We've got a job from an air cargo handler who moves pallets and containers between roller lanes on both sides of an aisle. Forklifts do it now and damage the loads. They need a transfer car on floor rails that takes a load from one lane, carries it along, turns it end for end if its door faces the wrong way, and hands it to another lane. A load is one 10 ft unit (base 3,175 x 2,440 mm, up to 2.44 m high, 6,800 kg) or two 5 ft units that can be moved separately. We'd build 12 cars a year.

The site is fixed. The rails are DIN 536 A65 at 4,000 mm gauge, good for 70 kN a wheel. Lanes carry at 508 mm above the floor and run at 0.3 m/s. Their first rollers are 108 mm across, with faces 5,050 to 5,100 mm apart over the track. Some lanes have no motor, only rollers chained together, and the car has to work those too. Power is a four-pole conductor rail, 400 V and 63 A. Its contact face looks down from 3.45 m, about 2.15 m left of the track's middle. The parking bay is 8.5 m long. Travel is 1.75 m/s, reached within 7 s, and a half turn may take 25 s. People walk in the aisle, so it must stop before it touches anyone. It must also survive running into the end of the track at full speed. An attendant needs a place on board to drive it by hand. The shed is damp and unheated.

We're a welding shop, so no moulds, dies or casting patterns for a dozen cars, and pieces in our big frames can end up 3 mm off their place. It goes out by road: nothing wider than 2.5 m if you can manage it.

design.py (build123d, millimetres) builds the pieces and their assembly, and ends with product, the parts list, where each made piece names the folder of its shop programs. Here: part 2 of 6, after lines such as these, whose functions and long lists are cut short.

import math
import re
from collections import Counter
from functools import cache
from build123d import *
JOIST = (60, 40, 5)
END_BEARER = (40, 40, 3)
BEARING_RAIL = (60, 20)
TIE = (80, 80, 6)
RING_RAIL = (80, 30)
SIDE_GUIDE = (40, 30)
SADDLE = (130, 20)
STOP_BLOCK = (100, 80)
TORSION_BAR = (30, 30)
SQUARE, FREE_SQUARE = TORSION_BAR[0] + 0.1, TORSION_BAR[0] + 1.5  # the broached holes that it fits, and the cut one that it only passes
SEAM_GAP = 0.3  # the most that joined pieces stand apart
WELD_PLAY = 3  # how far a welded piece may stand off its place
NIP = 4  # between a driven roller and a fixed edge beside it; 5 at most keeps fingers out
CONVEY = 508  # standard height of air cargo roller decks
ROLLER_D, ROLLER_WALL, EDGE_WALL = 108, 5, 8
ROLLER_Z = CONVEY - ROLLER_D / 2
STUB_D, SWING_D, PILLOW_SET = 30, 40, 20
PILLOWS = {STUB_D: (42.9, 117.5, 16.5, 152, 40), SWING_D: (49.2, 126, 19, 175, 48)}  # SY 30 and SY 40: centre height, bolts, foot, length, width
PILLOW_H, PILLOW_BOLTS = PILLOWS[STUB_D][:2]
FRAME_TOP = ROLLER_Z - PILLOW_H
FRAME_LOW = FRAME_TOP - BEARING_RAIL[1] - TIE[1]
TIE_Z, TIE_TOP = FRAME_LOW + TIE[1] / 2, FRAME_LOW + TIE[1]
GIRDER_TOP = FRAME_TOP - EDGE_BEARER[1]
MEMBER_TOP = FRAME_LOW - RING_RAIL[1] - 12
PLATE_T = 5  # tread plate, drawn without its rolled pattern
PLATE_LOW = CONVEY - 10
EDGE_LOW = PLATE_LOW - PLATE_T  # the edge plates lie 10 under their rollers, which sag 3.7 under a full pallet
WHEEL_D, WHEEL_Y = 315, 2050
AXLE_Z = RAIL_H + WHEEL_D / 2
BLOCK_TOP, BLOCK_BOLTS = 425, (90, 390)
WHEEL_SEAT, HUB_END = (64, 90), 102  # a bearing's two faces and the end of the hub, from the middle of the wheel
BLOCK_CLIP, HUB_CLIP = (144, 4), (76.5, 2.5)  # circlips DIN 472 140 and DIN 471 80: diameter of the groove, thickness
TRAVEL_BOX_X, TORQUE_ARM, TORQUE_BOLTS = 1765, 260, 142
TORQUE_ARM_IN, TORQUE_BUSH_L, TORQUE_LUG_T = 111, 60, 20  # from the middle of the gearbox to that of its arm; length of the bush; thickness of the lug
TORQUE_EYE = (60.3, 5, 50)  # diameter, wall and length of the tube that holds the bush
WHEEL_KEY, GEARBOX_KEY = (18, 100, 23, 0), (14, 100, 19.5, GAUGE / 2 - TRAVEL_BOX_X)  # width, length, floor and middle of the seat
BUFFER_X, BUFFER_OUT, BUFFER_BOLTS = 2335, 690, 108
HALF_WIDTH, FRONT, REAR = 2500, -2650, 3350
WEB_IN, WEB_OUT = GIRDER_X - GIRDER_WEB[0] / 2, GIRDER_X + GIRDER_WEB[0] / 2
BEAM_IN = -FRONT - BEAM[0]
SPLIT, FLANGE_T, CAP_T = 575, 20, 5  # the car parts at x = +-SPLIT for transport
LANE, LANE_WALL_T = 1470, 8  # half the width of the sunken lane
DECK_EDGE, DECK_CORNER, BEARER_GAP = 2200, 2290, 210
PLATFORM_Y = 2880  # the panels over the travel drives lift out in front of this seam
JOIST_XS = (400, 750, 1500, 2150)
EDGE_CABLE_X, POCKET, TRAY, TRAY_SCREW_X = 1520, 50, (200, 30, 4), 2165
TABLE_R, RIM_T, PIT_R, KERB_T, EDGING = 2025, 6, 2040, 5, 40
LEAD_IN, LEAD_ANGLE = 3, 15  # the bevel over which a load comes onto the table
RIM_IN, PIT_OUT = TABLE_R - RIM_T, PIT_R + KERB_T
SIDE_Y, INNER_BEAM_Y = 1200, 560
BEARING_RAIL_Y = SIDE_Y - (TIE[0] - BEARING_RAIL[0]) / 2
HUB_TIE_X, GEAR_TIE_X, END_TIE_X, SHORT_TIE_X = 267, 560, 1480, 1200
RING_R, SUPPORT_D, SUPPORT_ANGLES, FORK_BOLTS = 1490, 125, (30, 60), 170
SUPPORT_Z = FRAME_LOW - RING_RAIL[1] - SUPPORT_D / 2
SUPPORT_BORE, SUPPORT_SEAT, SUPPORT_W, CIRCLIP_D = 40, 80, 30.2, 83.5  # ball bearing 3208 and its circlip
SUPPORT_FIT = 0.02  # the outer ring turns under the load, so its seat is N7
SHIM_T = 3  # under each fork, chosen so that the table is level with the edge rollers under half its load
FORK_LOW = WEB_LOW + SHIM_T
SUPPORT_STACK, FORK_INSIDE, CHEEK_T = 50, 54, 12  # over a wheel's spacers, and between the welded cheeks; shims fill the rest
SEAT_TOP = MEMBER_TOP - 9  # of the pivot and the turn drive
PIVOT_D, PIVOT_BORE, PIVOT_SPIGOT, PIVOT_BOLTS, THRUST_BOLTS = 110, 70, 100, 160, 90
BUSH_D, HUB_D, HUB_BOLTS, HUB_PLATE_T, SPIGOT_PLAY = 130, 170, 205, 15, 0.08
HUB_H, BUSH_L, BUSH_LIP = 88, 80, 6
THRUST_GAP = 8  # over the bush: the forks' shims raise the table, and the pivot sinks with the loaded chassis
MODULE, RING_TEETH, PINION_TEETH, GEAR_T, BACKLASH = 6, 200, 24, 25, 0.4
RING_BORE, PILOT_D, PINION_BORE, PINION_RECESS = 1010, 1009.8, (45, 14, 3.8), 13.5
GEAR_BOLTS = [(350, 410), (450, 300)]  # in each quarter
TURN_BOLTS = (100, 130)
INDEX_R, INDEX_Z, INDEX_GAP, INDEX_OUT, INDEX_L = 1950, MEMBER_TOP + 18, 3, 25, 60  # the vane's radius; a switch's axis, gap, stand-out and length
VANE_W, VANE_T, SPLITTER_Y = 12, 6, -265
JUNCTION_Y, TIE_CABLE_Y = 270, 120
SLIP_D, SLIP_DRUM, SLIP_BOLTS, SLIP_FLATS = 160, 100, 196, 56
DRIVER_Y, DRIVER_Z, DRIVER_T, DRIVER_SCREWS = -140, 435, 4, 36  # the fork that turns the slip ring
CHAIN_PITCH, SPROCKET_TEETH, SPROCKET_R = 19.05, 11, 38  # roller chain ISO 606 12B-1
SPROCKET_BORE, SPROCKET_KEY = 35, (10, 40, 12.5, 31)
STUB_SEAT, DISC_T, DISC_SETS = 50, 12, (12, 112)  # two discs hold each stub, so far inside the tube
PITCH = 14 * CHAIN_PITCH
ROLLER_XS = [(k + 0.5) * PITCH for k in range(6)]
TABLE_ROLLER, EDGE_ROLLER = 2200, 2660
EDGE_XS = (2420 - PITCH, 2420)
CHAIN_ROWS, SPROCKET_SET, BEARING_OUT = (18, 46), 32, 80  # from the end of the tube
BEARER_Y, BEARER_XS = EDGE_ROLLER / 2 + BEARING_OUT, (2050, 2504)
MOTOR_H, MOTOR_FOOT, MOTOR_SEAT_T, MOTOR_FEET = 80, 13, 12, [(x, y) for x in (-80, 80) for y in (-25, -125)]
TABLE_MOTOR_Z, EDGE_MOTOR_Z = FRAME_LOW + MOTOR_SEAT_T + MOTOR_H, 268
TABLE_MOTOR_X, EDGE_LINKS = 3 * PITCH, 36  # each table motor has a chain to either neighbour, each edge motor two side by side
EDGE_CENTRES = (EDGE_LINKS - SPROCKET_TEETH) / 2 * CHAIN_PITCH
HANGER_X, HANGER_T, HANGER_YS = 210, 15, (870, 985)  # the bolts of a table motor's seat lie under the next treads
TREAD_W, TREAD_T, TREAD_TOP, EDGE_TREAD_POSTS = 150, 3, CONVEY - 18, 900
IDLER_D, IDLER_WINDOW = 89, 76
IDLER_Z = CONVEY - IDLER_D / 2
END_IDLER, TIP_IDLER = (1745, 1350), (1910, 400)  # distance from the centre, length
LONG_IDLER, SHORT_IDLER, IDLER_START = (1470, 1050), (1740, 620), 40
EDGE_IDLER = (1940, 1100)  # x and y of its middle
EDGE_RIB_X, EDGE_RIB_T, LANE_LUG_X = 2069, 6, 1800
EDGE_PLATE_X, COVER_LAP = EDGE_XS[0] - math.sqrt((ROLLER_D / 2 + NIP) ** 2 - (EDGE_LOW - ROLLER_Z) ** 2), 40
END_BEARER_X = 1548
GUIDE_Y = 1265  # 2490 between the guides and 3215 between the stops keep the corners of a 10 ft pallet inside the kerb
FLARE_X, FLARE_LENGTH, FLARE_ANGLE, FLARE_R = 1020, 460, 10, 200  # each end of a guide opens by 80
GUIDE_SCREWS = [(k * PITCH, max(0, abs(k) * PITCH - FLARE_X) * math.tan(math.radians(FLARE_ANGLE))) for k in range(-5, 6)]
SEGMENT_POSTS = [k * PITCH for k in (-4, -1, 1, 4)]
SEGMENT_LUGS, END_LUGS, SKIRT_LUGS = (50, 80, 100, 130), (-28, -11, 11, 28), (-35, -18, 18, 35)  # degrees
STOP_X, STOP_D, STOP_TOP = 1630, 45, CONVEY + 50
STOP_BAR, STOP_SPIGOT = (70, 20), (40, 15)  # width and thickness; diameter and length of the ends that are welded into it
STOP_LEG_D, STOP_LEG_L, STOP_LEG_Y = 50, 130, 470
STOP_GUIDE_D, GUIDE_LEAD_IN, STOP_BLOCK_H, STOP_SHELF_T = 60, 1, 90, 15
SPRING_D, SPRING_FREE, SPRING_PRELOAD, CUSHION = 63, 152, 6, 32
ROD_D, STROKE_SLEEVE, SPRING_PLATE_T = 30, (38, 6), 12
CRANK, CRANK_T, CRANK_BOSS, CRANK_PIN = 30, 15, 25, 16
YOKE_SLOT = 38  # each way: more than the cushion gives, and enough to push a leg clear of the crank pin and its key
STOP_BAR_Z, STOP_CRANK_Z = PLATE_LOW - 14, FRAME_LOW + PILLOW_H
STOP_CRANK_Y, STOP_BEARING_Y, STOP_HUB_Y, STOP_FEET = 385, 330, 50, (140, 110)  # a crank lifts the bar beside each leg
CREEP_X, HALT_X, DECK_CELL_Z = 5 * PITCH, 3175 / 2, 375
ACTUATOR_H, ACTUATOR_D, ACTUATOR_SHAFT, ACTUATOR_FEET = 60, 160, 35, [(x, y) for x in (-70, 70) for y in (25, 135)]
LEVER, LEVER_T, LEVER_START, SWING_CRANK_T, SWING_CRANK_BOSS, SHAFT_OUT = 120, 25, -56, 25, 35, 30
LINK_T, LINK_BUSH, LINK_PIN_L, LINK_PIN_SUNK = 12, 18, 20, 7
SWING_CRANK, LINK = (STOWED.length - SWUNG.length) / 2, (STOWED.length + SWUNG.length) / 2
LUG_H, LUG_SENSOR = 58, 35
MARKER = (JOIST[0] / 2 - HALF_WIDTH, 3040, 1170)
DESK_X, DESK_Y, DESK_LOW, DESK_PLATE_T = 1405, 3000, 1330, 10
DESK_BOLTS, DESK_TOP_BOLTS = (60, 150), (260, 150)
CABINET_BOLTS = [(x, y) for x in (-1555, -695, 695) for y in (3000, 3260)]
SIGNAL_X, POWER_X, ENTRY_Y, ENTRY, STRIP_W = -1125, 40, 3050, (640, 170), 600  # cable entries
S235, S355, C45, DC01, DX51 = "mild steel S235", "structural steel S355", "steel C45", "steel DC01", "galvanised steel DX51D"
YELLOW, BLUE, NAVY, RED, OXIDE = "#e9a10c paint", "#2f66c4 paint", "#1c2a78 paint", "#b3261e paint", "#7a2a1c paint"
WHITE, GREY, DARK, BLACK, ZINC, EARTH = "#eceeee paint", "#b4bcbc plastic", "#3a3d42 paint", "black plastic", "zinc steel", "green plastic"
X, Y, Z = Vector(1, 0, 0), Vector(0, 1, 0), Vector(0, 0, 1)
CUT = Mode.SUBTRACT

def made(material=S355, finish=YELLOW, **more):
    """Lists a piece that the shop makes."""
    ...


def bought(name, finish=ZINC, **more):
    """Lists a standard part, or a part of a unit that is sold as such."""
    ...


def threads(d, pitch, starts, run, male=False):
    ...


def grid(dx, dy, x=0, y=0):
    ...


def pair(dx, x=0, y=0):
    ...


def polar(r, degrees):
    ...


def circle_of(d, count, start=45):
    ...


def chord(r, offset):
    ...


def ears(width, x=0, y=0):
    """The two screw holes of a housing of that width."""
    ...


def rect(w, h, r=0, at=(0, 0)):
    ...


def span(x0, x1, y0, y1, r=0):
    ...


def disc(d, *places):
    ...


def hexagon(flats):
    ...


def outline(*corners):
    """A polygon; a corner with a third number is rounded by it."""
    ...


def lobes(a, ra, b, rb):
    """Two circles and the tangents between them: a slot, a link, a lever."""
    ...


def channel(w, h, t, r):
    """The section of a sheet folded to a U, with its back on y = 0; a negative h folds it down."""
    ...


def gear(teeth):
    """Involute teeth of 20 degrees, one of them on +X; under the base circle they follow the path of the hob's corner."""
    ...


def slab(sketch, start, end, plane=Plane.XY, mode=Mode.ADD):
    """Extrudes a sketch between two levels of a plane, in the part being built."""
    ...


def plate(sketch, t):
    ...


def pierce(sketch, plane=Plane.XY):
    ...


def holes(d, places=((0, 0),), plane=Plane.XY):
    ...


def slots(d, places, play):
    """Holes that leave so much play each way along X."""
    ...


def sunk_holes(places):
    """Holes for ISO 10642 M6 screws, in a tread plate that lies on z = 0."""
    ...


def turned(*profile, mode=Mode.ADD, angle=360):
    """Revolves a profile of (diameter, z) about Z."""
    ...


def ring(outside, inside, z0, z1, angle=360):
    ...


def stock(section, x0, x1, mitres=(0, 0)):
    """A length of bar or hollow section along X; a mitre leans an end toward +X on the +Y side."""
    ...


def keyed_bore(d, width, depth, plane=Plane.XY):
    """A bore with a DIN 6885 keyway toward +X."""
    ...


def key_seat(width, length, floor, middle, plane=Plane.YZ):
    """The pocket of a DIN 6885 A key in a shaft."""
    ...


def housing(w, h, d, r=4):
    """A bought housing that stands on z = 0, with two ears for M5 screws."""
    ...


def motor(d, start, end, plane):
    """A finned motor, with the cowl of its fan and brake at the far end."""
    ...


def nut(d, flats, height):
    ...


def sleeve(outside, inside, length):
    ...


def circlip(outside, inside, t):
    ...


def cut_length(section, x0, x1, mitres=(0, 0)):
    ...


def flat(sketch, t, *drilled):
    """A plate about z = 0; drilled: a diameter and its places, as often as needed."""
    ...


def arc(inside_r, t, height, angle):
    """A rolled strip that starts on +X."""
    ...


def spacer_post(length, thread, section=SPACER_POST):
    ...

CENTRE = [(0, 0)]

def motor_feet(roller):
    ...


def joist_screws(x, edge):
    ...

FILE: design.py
@made(S235)
def make_front_bearer():
    return cut_length(JOIST, SPLIT + BEARER_GAP / 2, DECK_CORNER)


@made(S235)
def make_rear_bearer():
    return cut_length(JOIST, SPLIT + BEARER_GAP / 2, HALF_WIDTH)


@made(S235)
def make_middle_bearer():
    return cut_length(JOIST, 1.5, SPLIT - BEARER_GAP / 2)


@made(S235)
def make_bearer_cap():
    return flat(rect(*JOIST[:2], 1.5 * JOIST[2]), 3)


@made(S235)
def make_cabinet_pad():
    return flat(rect(50, 50), 20, (10, CENTRE))


@made(S235)
def make_desk_pad():  # spans between two joists
    left, right = JOIST_XS[1] + JOIST[0] / 2 - DESK_X, JOIST_XS[2] - JOIST[0] / 2 - DESK_X
    return flat(span(left, right, -95, 95), 15, (10, grid(*DESK_BOLTS)), (50, CENTRE))


@made(S235)
def make_screw_lug():
    return flat(rect(40, 40), 10, (6, CENTRE))


@made(S235)
def make_plate_post():
    return spacer_post(PLATE_LOW - FRAME_TOP, 6)


@made(S235)
def make_edge_tread_saddle():
    return spacer_post(TREAD_TOP - TREAD_T - GIRDER_TOP, 8, SADDLE)


@made(S235)
def make_cable_tray():
    w, h, t = TRAY
    with BuildPart() as p:
        slab(span(-w / 2, w / 2, 0, h), 40 - WEB_IN, WEB_IN - 40, Plane.YZ)
        slab(span(t - w / 2, w / 2 - t, t, h), -WEB_IN, WEB_IN, Plane.YZ, CUT)
        holes(9, pair(2 * TRAY_SCREW_X))
    return p.part


# ---------------------------------------------------------------- walking deck and edge plates
# Countersunk screws can't float: each plate is clamped in its place on the finished weldment, and its joists, lugs and posts are drilled and tapped through its holes.
DECK_SCREWS = [(side * x, math.copysign(y, edge)) for edge in (FRONT, REAR) for side in (1, -1) for x in JOIST_XS for y in joist_screws(x, edge)]
DECK_BOLTS = CABINET_BOLTS + grid(*DESK_BOLTS, DESK_X, DESK_Y)
PIT_SCREWS = [polar(PIT_OUT + 20, a) for a in SKIRT_LUGS]
EDGE_PLATE_SCREWS, CHAIN_COVER_SCREWS = ([(x, -y), (x, y)] for x, y in ((LANE_LUG_X, LANE - 20), (sum(EDGE_XS) / 2, BEARER_Y)))


def deck_panel(side, start, end):
    """side: -1 left, 0 middle, 1 right; start and end along the rails."""
    way, corner = (1, HALF_WIDTH) if end > 0 else (-1, DECK_CORNER)
    x0, x1 = sorted((side * (SPLIT + 1), side * corner)) if side else (1 - SPLIT, SPLIT - 1)
    own = lambda places: [(x, y) for x, y in places if x0 < x < x1 and abs(start) < y * way < abs(end)]
    with BuildPart() as p:
        slab(span(x0, x1, start, end), 0, PLATE_T)
        holes(2 * PIT_R)
        if side:
            pierce(span(side * DECK_EDGE, side * HALF_WIDTH, 0, way * BEAM_IN))
        sunk_holes(own(DECK_SCREWS))
        for d, places in ((11, DECK_BOLTS), (50, [(DESK_X, DESK_Y)])):
            if own(places):
                holes(d, own(places))
        for entry in own([(SIGNAL_X, ENTRY_Y), (POWER_X, ENTRY_Y)]):
            pierce(rect(*ENTRY, 20, entry))
        for x, y in own([MARKER[:2]]):
            pierce(span(x - 60, x + 22, y - 22, y + 22, 6))
    return p.part


@made(S235)
def make_front_left_deck():
    return deck_panel(-1, -LANE, FRONT)


@made(S235)
def make_front_middle_deck():
    return deck_panel(0, -LANE, FRONT)


@made(S235)
def make_front_right_deck():
    return deck_panel(1, -LANE, FRONT)


@made(S235)
def make_rear_left_deck():
    return deck_panel(-1, LANE, PLATFORM_Y - 1)


@made(S235)
def make_rear_middle_deck():
    return deck_panel(0, LANE, PLATFORM_Y - 1)


@made(S235)
def make_rear_right_deck():
    return deck_panel(1, LANE, PLATFORM_Y - 1)


@made(S235)
def make_left_platform():
    return deck_panel(-1, PLATFORM_Y + 1, REAR - 1)


@made(S235)
def make_middle_platform():
    return deck_panel(0, PLATFORM_Y + 1, REAR - 1)


@made(S235)
def make_right_platform():
    return deck_panel(1, PLATFORM_Y + 1, REAR - 1)


@made(S235)
def make_deck_tab():
    return flat(rect(100, 50, 10), 3)


def edging(inside, field, screws):
    """The smooth band that is welded to a tread plate along the gap round the table."""
    with BuildPart() as p:
        ring(2 * (inside + EDGING), 2 * inside, 0, PLATE_T)
        slab(field, 0, PLATE_T, mode=Mode.INTERSECT)
        sunk_holes(screws)
    return p.part


@made(S235)
def make_pit_edging():
    return edging(PIT_R, span(0, HALF_WIDTH, 4 - LANE, LANE - 4), PIT_SCREWS)


@made(S235)
def make_edge_plate():
    with BuildPart() as p:
        slab(span(0, EDGE_PLATE_X, 4 - LANE, LANE - 4), 0, PLATE_T)
        holes(2 * (PIT_R + EDGING))
        for y in (-EDGE_IDLER[1], EDGE_IDLER[1]):
            pierce(rect(IDLER_D + 6, TIP_IDLER[1] + 20, 0, (EDGE_IDLER[0], y)))
            pierce(rect(24, TIP_IDLER[1] + 56, 0, (EDGE_IDLER[0], y)))  # the spindle drops through
        sunk_holes(EDGE_PLATE_SCREWS)
    return p.part


def chain_cover(end):
    """Laps onto the edge plate, and covers the chains and bearings at one end of the edge rollers."""
    inner, step, outer = EDGE_PLATE_X - COVER_LAP, DECK_EDGE + 4, BEARER_XS[1] - 1
    near, wall, far = (end * y for y in (EDGE_ROLLER / 2 + NIP, LANE - 4, LANE + LANE_WALL_T))
    with BuildPart() as p:
        slab(outline((inner, near), (outer, near), (outer, far), (step, far), (step, wall), (inner, wall)), 0, PLATE_T)
        sunk_holes([CHAIN_COVER_SCREWS[end > 0]])
    return p.part


@made(S235)
def make_left_chain_cover():
    return chain_cover(1)


@made(S235)
def make_right_chain_cover():
    return chain_cover(-1)


def spindle_slot(x):
    pierce(span(x - 7.25, x + 7.25, IDLER_Z - 10, CONVEY))


@made(S235)
def make_edge_rib():  # under the edge plate, from bearer to bearer
    half = [(BEARER_Y - 18, EDGE_LOW - 60), (BEARER_Y - 18, FRAME_TOP), (BEARER_Y + 18, FRAME_TOP), (BEARER_Y + 18, EDGE_LOW)]
    return flat(outline(*half, *[(-y, z) for y, z in reversed(half)]), EDGE_RIB_T)


def idler_hanger(y):
    """Under the edge plate, from the skirt to the rib."""
    start, end = chord(PIT_OUT + 10, y), EDGE_RIB_X - EDGE_RIB_T / 2
    with BuildPart() as p:
        plate(outline((start, EDGE_LOW), (start, EDGE_LOW - 20), (EDGE_IDLER[0] - 30, IDLER_Z - 40), (end, IDLER_Z - 40), (end, EDGE_LOW)), 8)
        spindle_slot(EDGE_IDLER[0])
    return p.part


@made(S235)
def make_idler_hanger():
    return idler_hanger(EDGE_IDLER[1] - END_RIBS[0])


@made(S235)
def make_long_idler_hanger():
    return idler_hanger(EDGE_IDLER[1] + END_RIBS[0])


# ---------------------------------------------------------------- wheels, travel drives and buffers
WHEEL_BLOCK = "crane wheel block 315, 10 t, with flanged or plain wheel"
WHEEL_BEARING = "ball bearing 6216-2RS, 80 x 140 x 26"
BLOCK_H = BLOCK_TOP - AXLE_Z
TRAVEL_DRIVE = "helical-bevel gearbox 13.7:1 with AC motor 400 V 5.5 kW, disc brake and incremental encoder, hollow shaft 50"
BUFFER = "hydraulic buffer, stroke 600, 20 kJ"


def wheel_seat(d, groove, t):
    """The profile of a bearing's seat, from its lead-in past the groove of its circlip to its shoulder: each ring is held both ways."""
    inner, outer = WHEEL_SEAT
    return (d, HUB_END - 1), (d, outer + t + 0.15), (groove, outer + t + 0.15), (groove, outer), (d, outer), (d, inner)


@bought(WHEEL_BLOCK, DARK, grams=42000, threads=threads(16, 2, [(BLOCK_H, y, z) for z, y in grid(*BLOCK_BOLTS)], -30 * X))
def make_wheel_block():  # its axle lies along Z and its top face toward +X
    bore = [(0, HUB_END), (142, HUB_END), *wheel_seat(139.97, *BLOCK_CLIP), (128, WHEEL_SEAT[0])]
    with BuildPart() as p:
        plate(outline((BLOCK_H, -235), (BLOCK_H, 235), (-80, 235), (-135, 150), (-135, -150), (-80, -235)), 180)
        plate(disc(170), 2 * HUB_END)
        slab(lobes((0, 0), 180, (-200, 0), 180), -58, 58, mode=CUT)
        turned(*bore, *[(d, -z) for d, z in reversed(bore)], mode=CUT)
        slab(disc(16, *grid(*BLOCK_BOLTS[::-1])), BLOCK_H - 30, BLOCK_H, Plane.YZ, CUT)
    return p.part


def crane_wheel(*rim):
    half = [(0, HUB_END), (78, HUB_END), *wheel_seat(80.02, *HUB_CLIP), (96, WHEEL_SEAT[0]), (110, 18), (250, 18), (270, 52.5), *rim]
    with BuildPart() as p:
        turned(*half, *[(d, -z) for d, z in reversed(half)])
        keyed_bore(60, 18, 4.4)
    return p.part


@bought(WHEEL_BLOCK, "steel", grams=44000)
def make_travel_wheel():  # guides on the right rail: tread 70 for its 65 mm head
    return crane_wheel((350, 52.5), (350, 38), (338, 35), (WHEEL_D, 35))


@bought(WHEEL_BLOCK, "steel", grams=39000)
def make_plain_wheel():  # floats on the left rail, 17 each way
    return crane_wheel((WHEEL_D - 6, 52.5), (WHEEL_D, 49.5))


@bought(WHEEL_BEARING, "steel", grams=900)
def make_wheel_bearing_outer():
    return sleeve(140, 102, 26)


@bought(WHEEL_BEARING, "steel", grams=500)
def make_wheel_bearing_inner():
    return sleeve(101.8, 80, 26)


@bought("circlip DIN 472 140 x 4", "blackened steel", material="spring steel", flexible=True)
def make_block_circlip():
    return circlip(BLOCK_CLIP[0], 122, BLOCK_CLIP[1])


@bought("circlip DIN 471 80 x 2.5", "blackened steel", material="spring steel", flexible=True)
def make_hub_circlip():
    return circlip(91, *HUB_CLIP)


@made(C45, "blackened steel")
def make_drive_shaft():  # z = 0 is the middle of the wheel
    with BuildPart() as p:
        turned((0, 1 - HUB_END), (57.96, 1 - HUB_END), (59.96, 2 - HUB_END), (59.96, HUB_END), (75, HUB_END), (75, 128), (49.96, 128), (49.96, 340), (47.96, 341), (0, 341))
        key_seat(*WHEEL_KEY)
        key_seat(*GEARBOX_KEY)
        slab(disc(16), 1 - HUB_END, 31 - HUB_END, mode=CUT)
        slab(disc(16), 311, 341, mode=CUT)
    return p.part


@made(S235, ZINC)
def make_shaft_washer():
    return flat(disc(75), 8, (17.5, CENTRE))


@bought(TRAVEL_DRIVE, OXIDE, grams=108000, threads=threads(12, 1.75, [(*h, 105) for h in circle_of(TORQUE_BOLTS, 4)], -22 * Z)
        + threads(12, 1.75, [(*h, -105) for h in circle_of(TORQUE_BOLTS, 4)], 22 * Z))
def make_travel_gearmotor():  # output along Z, motor along +Y, top toward +X
    along = Plane((-20, 0, 0), X, Y)
    with BuildPart() as p:
        plate(span(-135, 120, -130, 190, 40), 210)
        holes(70.2)
        for z in (-105, 83):
            slab(disc(12, *circle_of(TORQUE_BOLTS, 4)), z, z + 22, mode=CUT)
        slab(disc(200), 150, 215, along)
        motor(220, 215, 700, along)
        slab(disc(70), 700, 760, along)  # encoder
        plate(span(70, 160, 240, 380, 8), 140)  # terminal box
    return p.part


@bought(TRAVEL_DRIVE, "steel", grams=3000)
def make_travel_output():
    with BuildPart() as p:
        plate(disc(70), 214)
        keyed_bore(50, 14, 3.8)
    return p.part


@made()
def make_torque_arm():
    return flat(lobes((0, 0), 95, (0, -TORQUE_ARM), 42), 12, (90, CENTRE), (13.5, circle_of(TORQUE_BOLTS, 4)), (TORQUE_EYE[0] + SEAM_GAP, [(0, -TORQUE_ARM)]))


@made()
def make_torque_eye():  # welded through the arm, so that the rubber bears over its length
    d, wall, length = TORQUE_EYE
    with BuildPart() as p:
        ring(d, d - 2 * wall, -length / 2, length / 2)
    return p.part


@bought(f"rubber bush 20 x 52 x {TORQUE_BUSH_L}, bonded on a steel sleeve", "black rubber", material="rubber NR", grams=260)
def make_torque_bush():  # squeezed into the arm's eye; the bolt clamps its sleeve
    return sleeve(52, 20.2, TORQUE_BUSH_L)


@bought(BUFFER, DARK, grams=19000)
def make_buffer_body():
    with BuildPart() as p:
        turned((0, -720), (75, -720), (75, 0), (140, 0), (140, 14), (72, 14), (72, 42), (60, 50), (32.2, 50), (32.2, -60), (0, -60))
        holes(13.5, circle_of(BUFFER_BOLTS, 4))
    return p.part


@bought(BUFFER, "chrome", grams=4700)
def make_buffer_rod():
    with BuildPart() as p:
        turned((0, -60), (32, -60), (32, BUFFER_OUT - 30), (38, BUFFER_OUT - 30), (38, BUFFER_OUT - 4), (30, BUFFER_OUT), (0, BUFFER_OUT))
    return p.part


# ---------------------------------------------------------------- what carries and turns the table
SUPPORT_BEARING = "double-row ball bearing 3208-2RS C3, 40 x 80 x 30.2"
TURN_DRIVE = "helical-worm gearbox 114:1, 450 N m, with AC motor 400 V 1.1 kW, brake and absolute multi-turn encoder"
SLIP_RING = "slip ring with hollow shaft, 30 ways: earth, 400 V 16 A, 24 V and signals"
PIVOT_H = FRAME_LOW + HUB_H + BUSH_LIP + THRUST_GAP - SEAT_TOP
PINION_LOW = SEAT_TOP - 7
PINION_H = FRAME_LOW - 3 - PINION_LOW


@made()
def make_fork_base():
    return flat(rect(225, 100, 10), 12, (17.5, pair(FORK_BOLTS)))


@made(S235, ZINC)
def make_fork_shim():
    return flat(rect(225, 100, 10), SHIM_T, (17.5, pair(FORK_BOLTS)))


@made()
def make_fork_cheek():
    low = FORK_LOW + 12 - SUPPORT_Z
    return flat(outline((-60, low), (60, low), (28, 35, 25), (-28, 35, 25)), CHEEK_T, (20.5, CENTRE))


@made(C45, "blackened steel")
def make_support_wheel():
    half, seat = SUPPORT_W / 2, SUPPORT_SEAT - SUPPORT_FIT
    with BuildPart() as p:
        turned((72, -22), (74, -23), (SUPPORT_D - 4, -23), (SUPPORT_D, -21), (SUPPORT_D, 21), (SUPPORT_D - 4, 23), (seat + 2, 23), (seat, 22),
               (seat, -half), (72, -half))
        slab(disc(CIRCLIP_D), half, half + 2.65, mode=CUT)  # groove for a circlip DIN 472 80 x 2.5
    return p.part


@bought(SUPPORT_BEARING, "steel", grams=380)
def make_support_bearing_outer():
    return sleeve(SUPPORT_SEAT, 54, SUPPORT_W)


@bought(SUPPORT_BEARING, "steel", grams=200)
def make_support_bearing_inner():
    return sleeve(53.9, SUPPORT_BORE, SUPPORT_W)


@bought("circlip DIN 472 80 x 2.5", "blackened steel", material="spring steel", flexible=True)
def make_circlip():
    return circlip(CIRCLIP_D, 72, 2.5)


@made(C45, "blackened steel")
def make_bearing_spacer():
    seat = SUPPORT_BORE - 0.04
    with BuildPart() as p:
        turned((20.5, 1), (seat - 1, 1), (seat, 1.5), (seat, SUPPORT_W / 2), (48, SUPPORT_W / 2), (48, SUPPORT_STACK / 2), (20.5, SUPPORT_STACK / 2))
    return p.part


@bought("pack of shim washers 21 x 37, leaves of 0.1 to 1", "steel", material="steel")
def make_axle_shim():  # packed to the welded fork, 2 as drawn
    return sleeve(37, 21, (FORK_INSIDE - SUPPORT_STACK) / 2)


@made(C45, "blackened steel")
def make_pivot():
    spigot, journal = PIVOT_SPIGOT - SPIGOT_PLAY, PIVOT_D - 0.3  # the bush closes by a tenth as it is pressed in
    with BuildPart() as p:
        turned((PIVOT_BORE, -9), (PIVOT_BORE + 2, -10), (spigot - 2, -10), (spigot, -9), (spigot, 0), (200, 0), (200, 14), (journal, 14), (journal, PIVOT_H - 1),
               (journal - 2, PIVOT_H), (PIVOT_BORE + 4, PIVOT_H), (PIVOT_BORE, PIVOT_H - 2))
        holes(13.5, circle_of(PIVOT_BOLTS, 6, 0))
        slab(disc(8, *circle_of(THRUST_BOLTS, 4)), PIVOT_H - 16, PIVOT_H, mode=CUT)
        for d, depth in ((6, 8), (5, 40)):  # grease way
            slab(disc(d, (THRUST_BOLTS / 2, 0)), PIVOT_H - depth, PIVOT_H, mode=CUT)
        slab(disc(3, (0, PIVOT_H - 35)), THRUST_BOLTS / 2, PIVOT_D, Plane.YZ, CUT)
    return p.part


@bought("grease nipple DIN 71412 A M6", material="steel", threads=threads(6, 1, [(0, 0, 0)], -6 * Z, True))
def make_grease_nipple():  # under the middle tread
    with BuildPart() as p:
        turned((0, -6), (6, -6), (6, 3), (4.5, 6), (6.5, 8), (4, 11), (0, 11))
        slab(hexagon(7), 0, 3)
    return p.part


@made(C45, "blackened steel")
def make_hub():
    spigot = HUB_D - SPIGOT_PLAY
    with BuildPart() as p:
        turned((BUSH_D, -10), (spigot - 2, -10), (spigot, -9), (spigot, 0), (240, 0), (240, 15), (160, 15), (160, HUB_H), (BUSH_D + 2, HUB_H), (BUSH_D, HUB_H - 1))
        holes(13.5, circle_of(HUB_BOLTS, 6, 0))
    return p.part


@made("phosphor bronze", "bronze")
def make_pivot_bush():
    seat, top = BUSH_D + 0.09, HUB_H + BUSH_LIP
    low = top - BUSH_L
    with BuildPart() as p:
        turned((PIVOT_D + 2, low), (seat - 2, low), (seat, low + 1), (seat, HUB_H), (150, HUB_H), (150, top), (PIVOT_D + 2, top), (PIVOT_D, top - 1), (PIVOT_D, low + 1))
    return p.part


@made(S235, ZINC)
def make_thrust_plate():
    with BuildPart() as p:
        plate(disc(150), 8)
        holes(PIVOT_BORE)
        holes(9, circle_of(THRUST_BOLTS, 4))
        pierce(lobes((0, 0), 9, (THRUST_BOLTS / 2, 0), 9))  # room for the grease gun
    return p.part


@bought(SLIP_RING, "aluminium", grams=5200)
def make_slip_ring():  # hangs under the pivot's seat, whose top is z = 0
    with BuildPart() as p:
        turned((0, -170), (SLIP_D, -170), (SLIP_D, -28), (216, -28), (216, -20), (62.2, -20), (62.2, -40), (SLIP_DRUM + 0.2, -40), (SLIP_DRUM + 0.2, -150), (0, -150))
        holes(9, circle_of(SLIP_BOLTS, 4))
    return p.part


@bought(SLIP_RING, "steel", grams=3300)
def make_slip_ring_rotor():  # its drum of rings runs in the housing, and the table's cables rise in its shaft
    top = DRIVER_Z + 12 - SEAT_TOP
    with BuildPart() as p:
        turned((0, -150), (SLIP_DRUM, -150), (SLIP_DRUM, -40.1), (62, -40.1), (62, top - 1), (60, top), (52, top), (50, top - 1), (50, -20), (0, -20))
        for place in pair(SLIP_FLATS + 10):
            slab(rect(10, 40, 0, place), top - 18, top, mode=CUT)
    return p.part


@made(S235)
def make_driver_post():
    with BuildPart() as p:
        stock(BEARING_RAIL, FRAME_LOW, DRIVER_Z)
        slab(disc(6, *pair(DRIVER_SCREWS)), DRIVER_Z - 15, DRIVER_Z, Plane.YZ, CUT)
    return p.part


@made(S235, ZINC)
def make_slip_ring_driver():  # takes the rotor by its flats, and leaves it free to find its centre
    with BuildPart() as p:
        plate(outline((-30, DRIVER_Y - 12, 5), (30, DRIVER_Y - 12, 5), (38, -45), (38, 30, 4), (-38, 30, 4), (-38, -45)), DRIVER_T)
        pierce(rect(SLIP_FLATS + 1, 70, 5))
        holes(6.6, pair(DRIVER_SCREWS, 0, DRIVER_Y))
    return p.part


@made(C45, DARK)
def make_ring_gear():
    with BuildPart() as p:
        slab(gear(RING_TEETH), 0, GEAR_T)
        turned((0, 0), (RING_BORE, 0), (RING_BORE, GEAR_T - 1), (RING_BORE + 2, GEAR_T), (0, GEAR_T), mode=CUT)
        holes(12, [hole for x, y in GEAR_BOLTS for hole in grid(2 * x, 2 * y)])
    return p.part


@made(C45, "blackened steel")
def make_pinion():
    with BuildPart() as p:
        slab(disc(80), 0, PINION_H - GEAR_T)
        slab(gear(PINION_TEETH), PINION_H - GEAR_T, PINION_H)
        keyed_bore(*PINION_BORE)
        slab(disc(66), PINION_H - PINION_RECESS, PINION_H, mode=CUT)  # sinks the end screw
    return p.part


@made(S235, ZINC)
def make_pinion_washer():
    return flat(disc(60), 4, (11, CENTRE))


@bought(TURN_DRIVE, OXIDE, grams=41000, threads=threads(12, 1.75, [(*h, 0) for h in grid(*TURN_BOLTS)], -22 * Z))
def make_turn_gearmotor():
    along = Plane((0, -60, -65), Y, X)
    with BuildPart() as p:
        slab(span(-70, 125, -125, 90, 15), -130, 0)
        slab(disc(90), 0, 4)
        slab(disc(55.2), -100, 4, mode=CUT)
        slab(disc(12, *grid(*TURN_BOLTS)), -22, 0, mode=CUT)
        motor(156, 125, 450, along)
        slab(disc(60), 450, 500, along)  # encoder
        slab(span(170, 280, 0, 65, 6), -115, -15)  # terminal box
    return p.part


@bought(TURN_DRIVE, "steel", grams=2400, threads=threads(10, 1.5, [(0, 0, 46)], -28 * Z))
def make_turn_output():  # with its key
    with BuildPart() as p:
        turned((0, -100), (55, -100), (55, 5), (44.98, 5), (44.98, 46), (10, 46), (10, 18), (0, 18))
        slab(span(17, 26, -6.98, 6.98), 7, 45)
    return p.part


# ---------------------------------------------------------------- table frame
def rim_to_rim(section, y):
    """A beam along X whose ends are mitred to the inside of the rim."""
    near, far = chord(RIM_IN, y - section[0] / 2), chord(RIM_IN, y + section[0] / 2)
    mitre = math.degrees(math.atan((near - far) / section[0]))
    stock(section, -(near + far) / 2, (near + far) / 2, (mitre, -mitre))


@made()
def make_side_beam():
    with BuildPart() as p:
        rim_to_rim(TIE, SIDE_Y)
    return p.part


@made()
def make_bearing_rail():
    with BuildPart() as p:
        stock(BEARING_RAIL, -ROLLER_XS[-1] - 85, ROLLER_XS[-1] + 85)
        holes(12, [hole for side in (-1, 1) for x in ROLLER_XS for hole in pair(PILLOW_BOLTS, side * x, TABLE_ROLLER / 2 + BEARING_OUT - BEARING_RAIL_Y)])
    return p.part


@made()
def make_inner_beam():
    with BuildPart() as p:
        rim_to_rim(TIE, INNER_BEAM_Y)
    return p.part


INSIDE = INNER_BEAM_Y - TIE[0] / 2
OUTSIDE = (INNER_BEAM_Y + TIE[0] / 2, SIDE_Y - TIE[0] / 2)


@made()
def make_long_tie():
    with BuildPart() as p:
        stock(TIE, -INSIDE, INSIDE)
        holes(25, pair(2 * TIE_CABLE_Y), Plane.XZ)  # cable ways
    return p.part


@made()
def make_end_tie():  # the draw rods of a load stop slide through it
    with BuildPart() as p:
        add(make_long_tie())
        holes(ROD_D + 1, pair(2 * STOP_LEG_Y), Plane.XZ)
    return p.part

@made()
def make_short_tie():
    return cut_length(TIE, *OUTSIDE)


HUB_CORNERS = (210, HUB_TIE_X + 20)  # x of each corner's two sides


def hub_outline(pilot, bore):
    with BuildSketch() as s:
        Circle(pilot / 2)
        Rectangle(2 * HUB_CORNERS[1], 2 * pilot, mode=Mode.INTERSECT)
        for side in (-1, 1):
            add(span(-HUB_CORNERS[0], HUB_CORNERS[0], side * 340, side * pilot, 30), mode=CUT)
        Circle(bore / 2, mode=CUT)
    return s.sketch


@made()
def make_hub_plate():  # its bore and its four corners are milled in one set-up after welding, and centre the ring gear on the hub
    with BuildPart() as p:
        plate(hub_outline(PILOT_D, HUB_D), HUB_PLATE_T)
        holes(12, circle_of(HUB_BOLTS, 6, 0))
        holes(5, ears(140, 0, JUNCTION_Y))
    return p.part


@made()
def make_gear_lug():  # drilled after welding, from the hub's bore
    return flat(span(HUB_TIE_X + TIE[0] / 2, GEAR_TIE_X - TIE[0] / 2, 265, INSIDE), 12, (13.5, GEAR_BOLTS))


HANGER_BOLTS = [(x, y) for x in (-HANGER_X, HANGER_X) for y in HANGER_YS]


@made()
def make_motor_hanger():  # its slots even out the motor's two chains, and shims under it take up their wear
    with BuildPart() as p:
        plate(span(-25, 25, *OUTSIDE), HANGER_T)
        slots(13.5, [(0, y) for y in HANGER_YS], 4)
    return p.part


@made()
def make_table_motor_seat():
    half = [(HANGER_X + 22, HANGER_YS[0] - 20, 8), (HANGER_X + 22, HANGER_YS[1] + 15, 8), (105, TABLE_ROLLER / 2 - 10, 8)]
    return flat(outline(*half, *[(-x, y, r) for x, y, r in reversed(half)]), MOTOR_SEAT_T, (12, motor_feet(TABLE_ROLLER) + HANGER_BOLTS))


@made()
def make_stop_seat():
    return flat(rect(164, 2 * STOP_BEARING_Y + 50, 5), 12, (8, grid(*STOP_FEET)), (12, grid(PILLOW_BOLTS, 2 * STOP_BEARING_Y)))


@made()
def make_stop_shelf():  # under the corner of end tie and inner beam: a stop's block slides on it, and the lowered leg passes its slot
    tie, beam, far = END_TIE_X - STOP_X, INNER_BEAM_Y + 25 - STOP_LEG_Y, STOP_BLOCK[0] / 2 + CUSHION + 15
    with BuildPart() as p:
        plate(span(tie, far, -45, beam, 10), STOP_SHELF_T)
        slots(STOP_LEG_D + 2 * WELD_PLAY, [(CUSHION / 2, 0)], CUSHION / 2)
    return p.part


@made(S235)
def make_tread_saddle():
    return spacer_post(TREAD_TOP - TREAD_T - TIE_TOP, 8, SADDLE)


@bought("junction box 400 V 16 A, IP65", GREY, grams=900)
def make_table_box():
    return field_box(140, 130, 80)


@bought("inductive index switch M12 x 1, 24 V, range 6", "chrome", grams=30, threads=threads(12, 1, [(0, 0, 0)], -50 * Z, True))
def make_index_switch():  # its face is z = 0
    with BuildPart() as p:
        turned((0, -INDEX_L), (9, -INDEX_L), (9, -50), (12, -50), (12, 0), (0, 0))
    return p.part


@bought("thin nut M12 x 1 for a sensor", "chrome", material="brass", threads=threads(12, 1, [(0, 0, 0)], 4 * Z))
def make_index_nut():
    return nut(12, 17, 4)


@made(S235)
def make_index_bracket():  # the switch is set in its slot with the table square to the lanes
    with BuildPart() as p:
        plate(outline((-30, MEMBER_TOP - INDEX_Z), (30, MEMBER_TOP - INDEX_Z), (30, 13, 5), (-30, 13, 5)), VANE_T)
        slots(12.5, CENTRE, 8)
    return p.part


@made(S235)
def make_index_vane():  # the only steel that comes near an index switch, which sees it over 7 each way at the rim
    half = [(20, FRAME_LOW), (20, FRAME_LOW - 6), (VANE_W / 2, FRAME_LOW - 8), (VANE_W / 2, INDEX_Z - 8)]
    return flat(outline(*half, *[(-x, z) for x, z in reversed(half)]), VANE_T)


@bought("splitter box for two sensors 24 V, with keyed M12 sockets", BLACK, grams=90)
def make_index_splitter():
    with BuildPart() as p:
        housing(40, 40, 25)
    return p.part


@made()
def make_ring_rail():
    return arc(RING_R - RING_RAIL[0] / 2, *RING_RAIL, 90)


@made(S235)
def make_rim():
    return arc(RIM_IN, RIM_T, PLATE_LOW - FRAME_LOW, 90)


RIB_T, RIB_OUT = 8, 14  # thickness, and from the end of an idler to the middle of its rib
SEGMENT_RIBS = (IDLER_START - RIB_OUT, IDLER_START + SHORT_IDLER[1] + RIB_OUT, IDLER_START + LONG_IDLER[1] + RIB_OUT)
END_RIBS = (TIP_IDLER[1] / 2 + RIB_OUT, END_IDLER[1] / 2 + RIB_OUT)


def rib(start, offset, slots, notch=None):
    """Runs from the frame to the rim; idlers drop into its slots or pass through its notch."""
    with BuildPart() as p:
        plate(span(start, chord(RIM_IN, offset + RIB_T / 2), FRAME_LOW, PLATE_LOW), RIB_T)
        for x in slots:
            spindle_slot(x)
        if notch:
            pierce(span(*notch, TIE_TOP, CONVEY + 20, 10))
    return p.part


SEGMENT_START = SIDE_Y + TIE[0] / 2


@made(S235)
def make_centre_rib():
    return rib(SEGMENT_START, SEGMENT_RIBS[0], [LONG_IDLER[0], SHORT_IDLER[0]])


@made(S235)
def make_middle_rib():
    return rib(SEGMENT_START, SEGMENT_RIBS[1], [SHORT_IDLER[0]], (LONG_IDLER[0] - 55, LONG_IDLER[0] + 55))


@made(S235)
def make_outer_rib():
    return rib(SEGMENT_START, SEGMENT_RIBS[2], [LONG_IDLER[0]])


def bearer_seat(end):
    """Cuts a rib down, as far out as that, for the end bearer to lie on."""
    pierce(span(0, end, PLATE_LOW - END_BEARER[1], CONVEY))


@made(S235)
def make_tip_rib():
    with BuildPart() as p:
        add(rib(END_TIE_X + TIE[0] / 2, END_RIBS[0], [TIP_IDLER[0]], (END_BEARER_X + 30, END_IDLER[0] + 55)))
        bearer_seat(STOP_X)
        pierce(span(0, END_BEARER_X - END_BEARER[0] / 2, TIE_TOP, CONVEY))  # for the last roller
        pierce(lobes((STOP_X, STOP_CRANK_Z), 18, (STOP_X, CONVEY), 18))  # for the stop's shaft
    return p.part


@made(S235)
def make_end_rib():
    with BuildPart() as p:
        add(rib(SHORT_TIE_X + TIE[0] / 2, END_RIBS[1], [END_IDLER[0]], (0, ROLLER_XS[-1] + 65)))
        bearer_seat(END_BEARER_X + END_BEARER[0] / 2 + 2 * WELD_PLAY)
    return p.part


# ---------------------------------------------------------------- table top
POST_SCREWS = [(x, SIDE_Y) for x in SEGMENT_POSTS]
SEGMENT_SCREWS, END_SCREWS = ([polar(RIM_IN - 20.1, a) for a in lugs] for lugs in (SEGMENT_LUGS, END_LUGS))
SEGMENT_FIELD = (-TABLE_R, TABLE_R, TABLE_ROLLER / 2 + 4, 2 * TABLE_R)
END_FIELD = (ROLLER_XS[-1] + IDLER_WINDOW / 2, 2 * TABLE_R, -TABLE_ROLLER / 2 - 2, TABLE_ROLLER / 2 + 2)
GUIDE_BOLTS = [(x, GUIDE_Y + y) for x, y in GUIDE_SCREWS]
SIGHT_D, SIGHT_Y = 24, OUTSIDE[0] + LUG_SENSOR
STOP_PINS = (-INNER_BEAM_Y, 0, INNER_BEAM_Y)


@made(S235)
def make_segment_plate():
    with BuildPart() as p:
        slab(span(*SEGMENT_FIELD), 0, PLATE_T)
        slab(disc(2 * (TABLE_R - EDGING)), 0, PLATE_T, mode=Mode.INTERSECT)
        for y, length in (LONG_IDLER, SHORT_IDLER):
            for place in pair(2 * IDLER_START + length, 0, y):
                pierce(rect(length + 8, IDLER_WINDOW, 3, place))
        holes(11, GUIDE_BOLTS)
        sunk_holes(POST_SCREWS)
    return p.part


@made(S235)
def make_end_plate():
    with BuildPart() as p:
        slab(span(*END_FIELD), 0, PLATE_T)
        slab(disc(2 * (TABLE_R - EDGING)), 0, PLATE_T, mode=Mode.INTERSECT)
        for x, length in (END_IDLER, TIP_IDLER):
            pierce(rect(IDLER_WINDOW, length + 8, 3, (x, 0)))
        slots(STOP_D + 10, [(STOP_X + CUSHION / 2, y) for y in STOP_PINS], CUSHION / 2)
        holes(SIGHT_D, [(HALT_X, SIGHT_Y)])
    return p.part


@made(S235)
def make_end_bearer():  # welded under the end plate beside the last roller; it lies on all four ribs
    return cut_length(END_BEARER, 10 - TABLE_ROLLER / 2, TABLE_ROLLER / 2 - 10)


@made(S235)
def make_segment_edging():
    return edging(TABLE_R - EDGING, span(*SEGMENT_FIELD), SEGMENT_SCREWS)


@made(S235)
def make_end_edging():
    start, fall = TABLE_R - LEAD_IN / math.tan(math.radians(LEAD_ANGLE)), polar(EDGING, LEAD_ANGLE)
    with BuildPart() as p:
        add(edging(TABLE_R - EDGING, span(*END_FIELD), END_SCREWS))
        turned((2 * start, PLATE_T), (2 * (start + fall[0]), PLATE_T - fall[1]), (2 * (start + fall[0]), PLATE_T), mode=CUT)
    return p.part


@made(S235)
def make_side_guide():
    run, rise = polar(FLARE_LENGTH, FLARE_ANGLE)
    with BuildPart() as p:
        with BuildLine() as path:
            FilletPolyline((-FLARE_X - run, rise), (-FLARE_X, 0), (FLARE_X, 0), (FLARE_X + run, rise), radius=FLARE_R)
        with BuildSketch(Plane(path.line @ 0, Z, path.line % 0)):
            Rectangle(*SIDE_GUIDE[::-1])
        sweep()
        holes(11, GUIDE_SCREWS)
    return p.part


DIMPLE_D, DIMPLE_H, DIMPLE_HOLE = 30, 5, 20


def dimples(length):
    """Two staggered rows that give a foothold."""
    count = 2 * int(length / PITCH)
    return [((k + 0.5 - count / 2) * PITCH / 2, 28 * (-1) ** k) for k in range(count)]


def tread(length, posts):
    """Its top face is z = 0."""
    with BuildPart() as p:
        slab(channel(TREAD_W, -50, TREAD_T, 3), -length / 2, length / 2, Plane.YZ)
        for level, mode in ((0, Mode.ADD), (-TREAD_T, CUT)):
            with Locations(*[(x, y, level + DIMPLE_H / 2) for x, y in dimples(length)]):
                Cone(DIMPLE_D / 2 + DIMPLE_H, DIMPLE_D / 2, DIMPLE_H, mode=mode)
        holes(DIMPLE_HOLE, dimples(length))
        holes(9, pair(2 * posts))
    return p.part


@made(DX51, ZINC)
def make_tread():
    return tread(TABLE_ROLLER, INNER_BEAM_Y)


@made(DX51, ZINC)
def make_sensor_tread():
    with BuildPart() as p:
        add(make_tread())
        holes(SIGHT_D, [(SIGHT_Y, 0)])
    return p.part


@made(DX51, ZINC)
def make_edge_tread():
    with BuildPart() as p:
        slab(channel(TREAD_W, -50, TREAD_T, 3), -EDGE_ROLLER / 2, EDGE_ROLLER / 2, Plane.YZ)
        holes(9, pair(2 * EDGE_TREAD_POSTS))
    return p.part


# ---------------------------------------------------------------- rollers and their drives
PILLOW = f"pillow block ball bearing SY {STUB_D} TF, sealed"
SWING_PILLOW = f"pillow block SY {SWING_D}, sealed ball bearing with square bore {TORSION_BAR[0]}"
ROLLER_DRIVE = "helical gearbox 27:1, 190 N m, shaft 35, with AC motor 400 V 1.1 kW and brake, 0.004 kg m2 at most"


def roller_tube(length, wall):
    with BuildPart() as p:
        ring(ROLLER_D, ROLLER_D - 2 * wall, -length / 2, length / 2)
        for plane in (Plane.XZ, Plane.YZ):  # for plug welds on the inner discs, which fill them flush
            holes(10, [(0, side * (length / 2 - DISC_SETS[1])) for side in (-1, 1)], plane)
    return p.part


@made(S235, ZINC)
def make_roller_tube():
    return roller_tube(TABLE_ROLLER, ROLLER_WALL)


@made(S235, ZINC)
def make_edge_roller_tube():
    return roller_tube(EDGE_ROLLER, EDGE_WALL)


def roller_disc(wall):
    d, half = ROLLER_D - 2 * wall - 0.1, DISC_T / 2
    side = [(STUB_SEAT, half - 0.5), (STUB_SEAT + 1, half), (d - 2, half), (d, half - 1)]
    with BuildPart() as p:
        turned(*side, *[(d, -z) for d, z in reversed(side)])
        holes(10, pair(74))  # vents for the zinc bath
    return p.part


@made(S235, ZINC)
def make_roller_disc():
    return roller_disc(ROLLER_WALL)


@made(S235, ZINC)
def make_edge_roller_disc():
    return roller_disc(EDGE_WALL)


def stub(keyed):
    """z = 0 is the end of the roller's tube; the discs lie against the collar between them."""
    seat, neck, journal = STUB_SEAT - 0.05, SPROCKET_BORE - 0.03, STUB_D - 0.03
    outer, inner, shoulder, end = -DISC_SETS[0] - DISC_T / 2, DISC_T / 2 - DISC_SETS[1], BEARING_OUT - 17, BEARING_OUT + 27
    with BuildPart() as p:
        turned((0, inner - 18), (seat - 2, inner - 18), (seat, inner - 17), (seat, inner), (53, inner), (53, outer), (seat, outer), (seat, 1), (neck, 1),
               (neck, shoulder - 1), (neck - 2, shoulder), (journal, shoulder), (journal, end - 1), (journal - 2, end), (0, end))
        fillet(p.edges().filter_by(GeomType.CIRCLE).sort_by_distance((0, 0, 1))[0], 6)
        if keyed:
            key_seat(*SPROCKET_KEY)
    return p.part


@made(S355, ZINC)
def make_drive_stub():
    return stub(True)


@made(S355, ZINC)
def make_plain_stub():
    return stub(False)


def pillow_block(bore):
    """Its shaft lies along Z and its base toward -X."""
    height, bolts, foot, length, width = PILLOWS[bore]
    with BuildPart() as p:
        plate(span(-height, foot - height, -length / 2, length / 2), width)
        plate(span(foot - height, 0, -bore - 9, bore + 9), 32)
        plate(disc(2 * bore + 18), 32)
        holes(bore + 14.1)
        holes(14, pair(bolts), Plane.YZ)
    return p.part


def pillow_insert(size, bore):
    """One of its two set screws is drawn"""
    with BuildPart() as p:
        slab(disc(size + 14), -16, PILLOW_SET + 5)
        pierce(bore)
        slab(disc(6, (0, PILLOW_SET)), 0, size, Plane.YZ, CUT)
    return p.part


@bought(PILLOW, DARK, grams=1000)
def make_pillow_block():
    return pillow_block(STUB_D)


@bought(PILLOW, "steel", grams=200, threads=threads(6, 1, [(STUB_D / 2 + 7, 0, PILLOW_SET)], -7 * X))
def make_pillow_insert():
    return pillow_insert(STUB_D, disc(STUB_D))


@bought(SWING_PILLOW, DARK, grams=1500)
def make_swing_pillow_block():
    return pillow_block(SWING_D)


@bought(SWING_PILLOW, "steel", grams=520, threads=threads(6, 1, [(SWING_D / 2 + 7, 0, PILLOW_SET)], -14.4 * X))
def make_swing_pillow_insert():
    return pillow_insert(SWING_D, rect(SQUARE, SQUARE))


@bought("twin sprocket for two 12B-1 chains, 11 teeth, bore 35 with keyway", "steel", material="steel", threads=threads(6, 1, [(-25, 0, SPROCKET_SET)], 7.5 * X))
def make_twin_sprocket():
    pitch_r = CHAIN_PITCH / 2 / math.sin(math.pi / SPROCKET_TEETH)
    with BuildPart() as p:
        for z in CHAIN_ROWS:
            slab(disc(2 * SPROCKET_R), z - 5.5, z + 5.5)
        for angle in (360 * (k + 0.5) / SPROCKET_TEETH for k in range(SPROCKET_TEETH)):
            pierce(lobes(polar(pitch_r, angle), 6.1, polar(pitch_r + 8, angle), 9.5))
        slab(disc(50), 8, 53)
        keyed_bore(SPROCKET_BORE, SPROCKET_KEY[0], 3.3)
        slab(disc(6, (0, SPROCKET_SET)), -25, 0, Plane.YZ, CUT)
    return p.part


def chain(centres):
    """A loop from the origin along +X; the teeth run between its side plates."""
    loop = lambda r: lobes((0, 0), r, (centres, 0), r)
    with BuildPart() as p:
        plate(loop(SPROCKET_R + 4), 20)
        pierce(loop(26))
        slab(loop(SPROCKET_R), -5.85, 5.85, mode=CUT)
    return p.part


@bought("roller chain ISO 606 12B-1, 39 links, one cranked", "blackened steel", grams=860)
def make_roller_chain():
    return chain(PITCH)


@bought("roller chain ISO 606 12B-1, 26 links", "blackened steel", grams=570)
def make_table_motor_chain():
    return chain(math.hypot(PITCH / 2, ROLLER_Z - TABLE_MOTOR_Z))


@bought(f"roller chain ISO 606 12B-1, {EDGE_LINKS} links, of a matched pair", "blackened steel", grams=790)
def make_edge_motor_chain():
    return chain(EDGE_CENTRES)


@bought(ROLLER_DRIVE, OXIDE, grams=24000)
def make_roller_gearmotor():  # output toward +Y
    with BuildPart() as p:
        slab(span(-100, 100, -150, 0, 6), -MOTOR_H, MOTOR_FOOT - MOTOR_H)
        slots(13.5, MOTOR_FEET, 4)  # they tension the chain
        slab(span(-60, 60, -75, 65, 25), 0, 150, Plane.XZ)
        motor(156, 150, 460, Plane.XZ)
        slab(span(40, 105, -300, -200, 5), -65, -10)  # terminal box
        slab(disc(42.2), 0, 60, Plane.XZ, CUT)
    return p.part


@bought(ROLLER_DRIVE, "steel", grams=1250)
def make_roller_motor_shaft():  # with its key
    d = SPROCKET_BORE - 0.02
    with BuildPart() as p:
        turned((0, -75), (42, -75), (42, 8), (d, 8), (d, 53), (d - 2, 54), (0, 54))
        slab(span(12.5, 20.5, -4.98, 4.98), 11, 51)
    return p.part


def idler_name(length):
    return f"conveyor roller 89 x 3 x {length} on ball bearings, spindle 20 with flats"


def idler_shell(length):
    with BuildPart() as p:
        turned((20.2, -length / 2), (IDLER_D, -length / 2), (IDLER_D, length / 2), (20.2, length / 2), (20.2, length / 2 - 25),
               (IDLER_D - 6, length / 2 - 25), (IDLER_D - 6, 25 - length / 2), (20.2, 25 - length / 2))
    return p.part


def idler_spindle(length):
    """Short flats locate it on one rib; on the long flats at its other end the second rib may stand 5 off its place either way."""
    rib_z = length / 2 + RIB_OUT
    with BuildPart() as p:
        plate(disc(20), 2 * rib_z + 20)
        for x, _ in pair(24):
            pierce(rect(10, RIB_T + 1, 0, (x, rib_z)), Plane.YZ)
            pierce(span(x - 5, x + 5, RIB_T / 2 + 5 - rib_z, -rib_z - 20), Plane.YZ)
    return p.part


@bought(idler_name(END_IDLER[1]), grams=9300)
def make_end_idler():
    return idler_shell(END_IDLER[1])


@bought(idler_name(END_IDLER[1]), grams=3400)
def make_end_idler_spindle():
    return idler_spindle(END_IDLER[1])


@bought(idler_name(TIP_IDLER[1]), grams=3300)
def make_tip_idler():
    return idler_shell(TIP_IDLER[1])


@bought(idler_name(TIP_IDLER[1]), grams=1100)
def make_tip_idler_spindle():
    return idler_spindle(TIP_IDLER[1])


@bought(idler_name(LONG_IDLER[1]), grams=7400)
def make_long_idler():
    return idler_shell(LONG_IDLER[1])


@bought(idler_name(LONG_IDLER[1]), grams=2700)
def make_long_idler_spindle():
    return idler_spindle(LONG_IDLER[1])


@bought(idler_name(SHORT_IDLER[1]), grams=4700)
def make_short_idler():
    return idler_shell(SHORT_IDLER[1])


@bought(idler_name(SHORT_IDLER[1]), grams=1600)
def make_short_idler_spindle():
    return idler_spindle(SHORT_IDLER[1])


# ---------------------------------------------------------------- load stops and friction drives
ACTUATOR = "rotary actuator 24 V 500 W with self-locking worm gearbox and limit switches, 315 N m, 7.5 rpm, 15 kN on the shaft"
STOP_ACTUATOR = "rotary actuator 24 V 300 W with self-locking worm gearbox and limit switches, 100 N m, 15 rpm, hollow shaft 30"
DRUM = "drum motor 138 x 380, 400 V 0.75 kW, 190 N m, 35 rpm, 10 kN on the shell, with gearbox and two hard rubber tyres of 165 vulcanised on"


@bought(ACTUATOR, BLUE, grams=10500)
def make_actuator():  # output toward -Y
    with BuildPart() as p:
        slab(span(-80, 80, 0, ACTUATOR_D, 6), -ACTUATOR_H, 10 - ACTUATOR_H)
        holes(11, ACTUATOR_FEET)
        slab(rect(120, 2 * ACTUATOR_H, 12), -65, 0, Plane.XZ)  # gear case
        slab(disc(110, (ACTUATOR_D - 55, 0)), -60, 60, Plane.YZ)  # motor
        slab(disc(ACTUATOR_SHAFT + 0.2), -50, 0, Plane.XZ, CUT)
    return p.part


@bought(ACTUATOR, "steel", grams=530)
def make_actuator_shaft():
    with BuildPart() as p:
        slab(disc(ACTUATOR_SHAFT - 0.04), -50, SHAFT_OUT)
        holes(12, [(0, SHAFT_OUT - SWING_CRANK_T / 2)], Plane.YZ)
    return p.part


@bought(STOP_ACTUATOR, BLUE, grams=6500)
def make_stop_actuator():  # output along Y
    with BuildPart() as p:
        slab(rect(160, 130, 6), -PILLOW_H, 10 - PILLOW_H)
        holes(9, grid(*STOP_FEET))
        slab(span(-60, 60, -PILLOW_H, 55, 12), -40, 40, Plane.XZ)  # gear case
        slab(disc(76, (0, 12)), 50, 220, Plane.YZ)  # motor
        holes(2 * CRANK_BOSS + 0.2, plane=Plane.XZ)
    return p.part


@bought(STOP_ACTUATOR, "steel", grams=1000)
def make_stop_actuator_hub():
    with BuildPart() as p:
        ring(2 * CRANK_BOSS, STUB_D + 0.04, -42, STOP_HUB_Y + 10)
        holes(8, [(0, STOP_HUB_Y)], Plane.YZ)
    return p.part


@made(C45, "blackened steel")
def make_stop_shaft():
    end = STOP_CRANK_Y + CRANK_T / 2
    with BuildPart() as p:
        stock((STUB_D,), -end, end)
        holes(8, [*pair(2 * STOP_CRANK_Y), (STOP_HUB_Y, 0)], Plane.XZ)
    return p.part


def crank(throw, t, boss, bore, dowel):
    plate(lobes((0, 0), boss, (0, throw), 17), t)
    holes(bore)
    holes(12, [(0, throw)])
    holes(dowel, plane=Plane.YZ)


def pin_seat(place, t):
    """The shoulder of a link pin is sunk in this bore, so that its thread bears no bending."""
    slab(disc(CRANK_PIN, place), t / 2 - LINK_PIN_SUNK, t / 2, mode=CUT)


@made(S355, RED)
def make_stop_crank():
    with BuildPart() as p:
        crank(CRANK, CRANK_T, CRANK_BOSS, STUB_D, 8)
    return p.part


@made(S355, RED)
def make_swing_crank():
    with BuildPart() as p:
        crank(SWING_CRANK, SWING_CRANK_T, SWING_CRANK_BOSS, ACTUATOR_SHAFT, 12)
        pin_seat((0, SWING_CRANK), SWING_CRANK_T)
    return p.part


@made(S355, ZINC)
def make_stop_bar():
    return flat(rect(STOP_BAR[0], 2 * INNER_BEAM_Y + STOP_BAR[0], 20), STOP_BAR[1], (STOP_SPIGOT[0] + 1, [(0, y) for y in (*STOP_PINS, -STOP_LEG_Y, STOP_LEG_Y)]))


def stop_peg(d, length, tip):
    """Its shoulder is z = 0; the spigot under it is plug-welded into the bar."""
    spigot, depth = STOP_SPIGOT
    with BuildPart() as p:
        turned((0, -depth), (spigot - 2, -depth), (spigot, 1 - depth), (spigot, 0), (d, 0), (d, length - tip), (d - 2 * tip, length), (0, length))
    return p.part


@made(S355, ZINC)
def make_stop_pin():
    return stop_peg(STOP_D, STOP_TOP - STOP_BAR_Z - STOP_BAR[1] / 2, 5)


@made(S355, ZINC)
def make_stop_leg():
    return stop_peg(STOP_LEG_D - 1, STOP_LEG_L, 1)


@made(S355, ZINC)
def make_stop_yoke():  # the crank pin runs in its slot, which also lets the stop give on its springs
    top = STOP_BAR_Z - STOP_BAR[1] / 2 - STOP_CRANK_Z - CRANK
    with BuildPart() as p:
        plate(outline((-56, -18, 8), (56, -18, 8), (56, 18), (25, 45), (25, top), (-25, top), (-25, 45), (-56, 18)), 10)
        slots(CRANK_PIN + 0.3, CENTRE, YOKE_SLOT)
    return p.part


@made("phosphor bronze", "bronze")
def make_stop_guide():  # z = 0 is the top of the block that it is pressed into
    seat, low = STOP_GUIDE_D + 0.08, 1 - STOP_BLOCK_H
    with BuildPart() as p:
        turned((STOP_LEG_D, low), (seat - 2, low), (seat, low + 1), (seat, 0), (68, 0), (68, 5), (STOP_LEG_D + 2, 5), (STOP_LEG_D, 4))
    return p.part


@made(S355, ZINC)
def make_stop_block():
    with BuildPart() as p:
        stock(STOP_BLOCK, 0, STOP_BLOCK_H)
        holes(STOP_GUIDE_D, plane=Plane.YZ)
        chamfer(p.edges().filter_by(GeomType.CIRCLE), GUIDE_LEAD_IN)
    return p.part
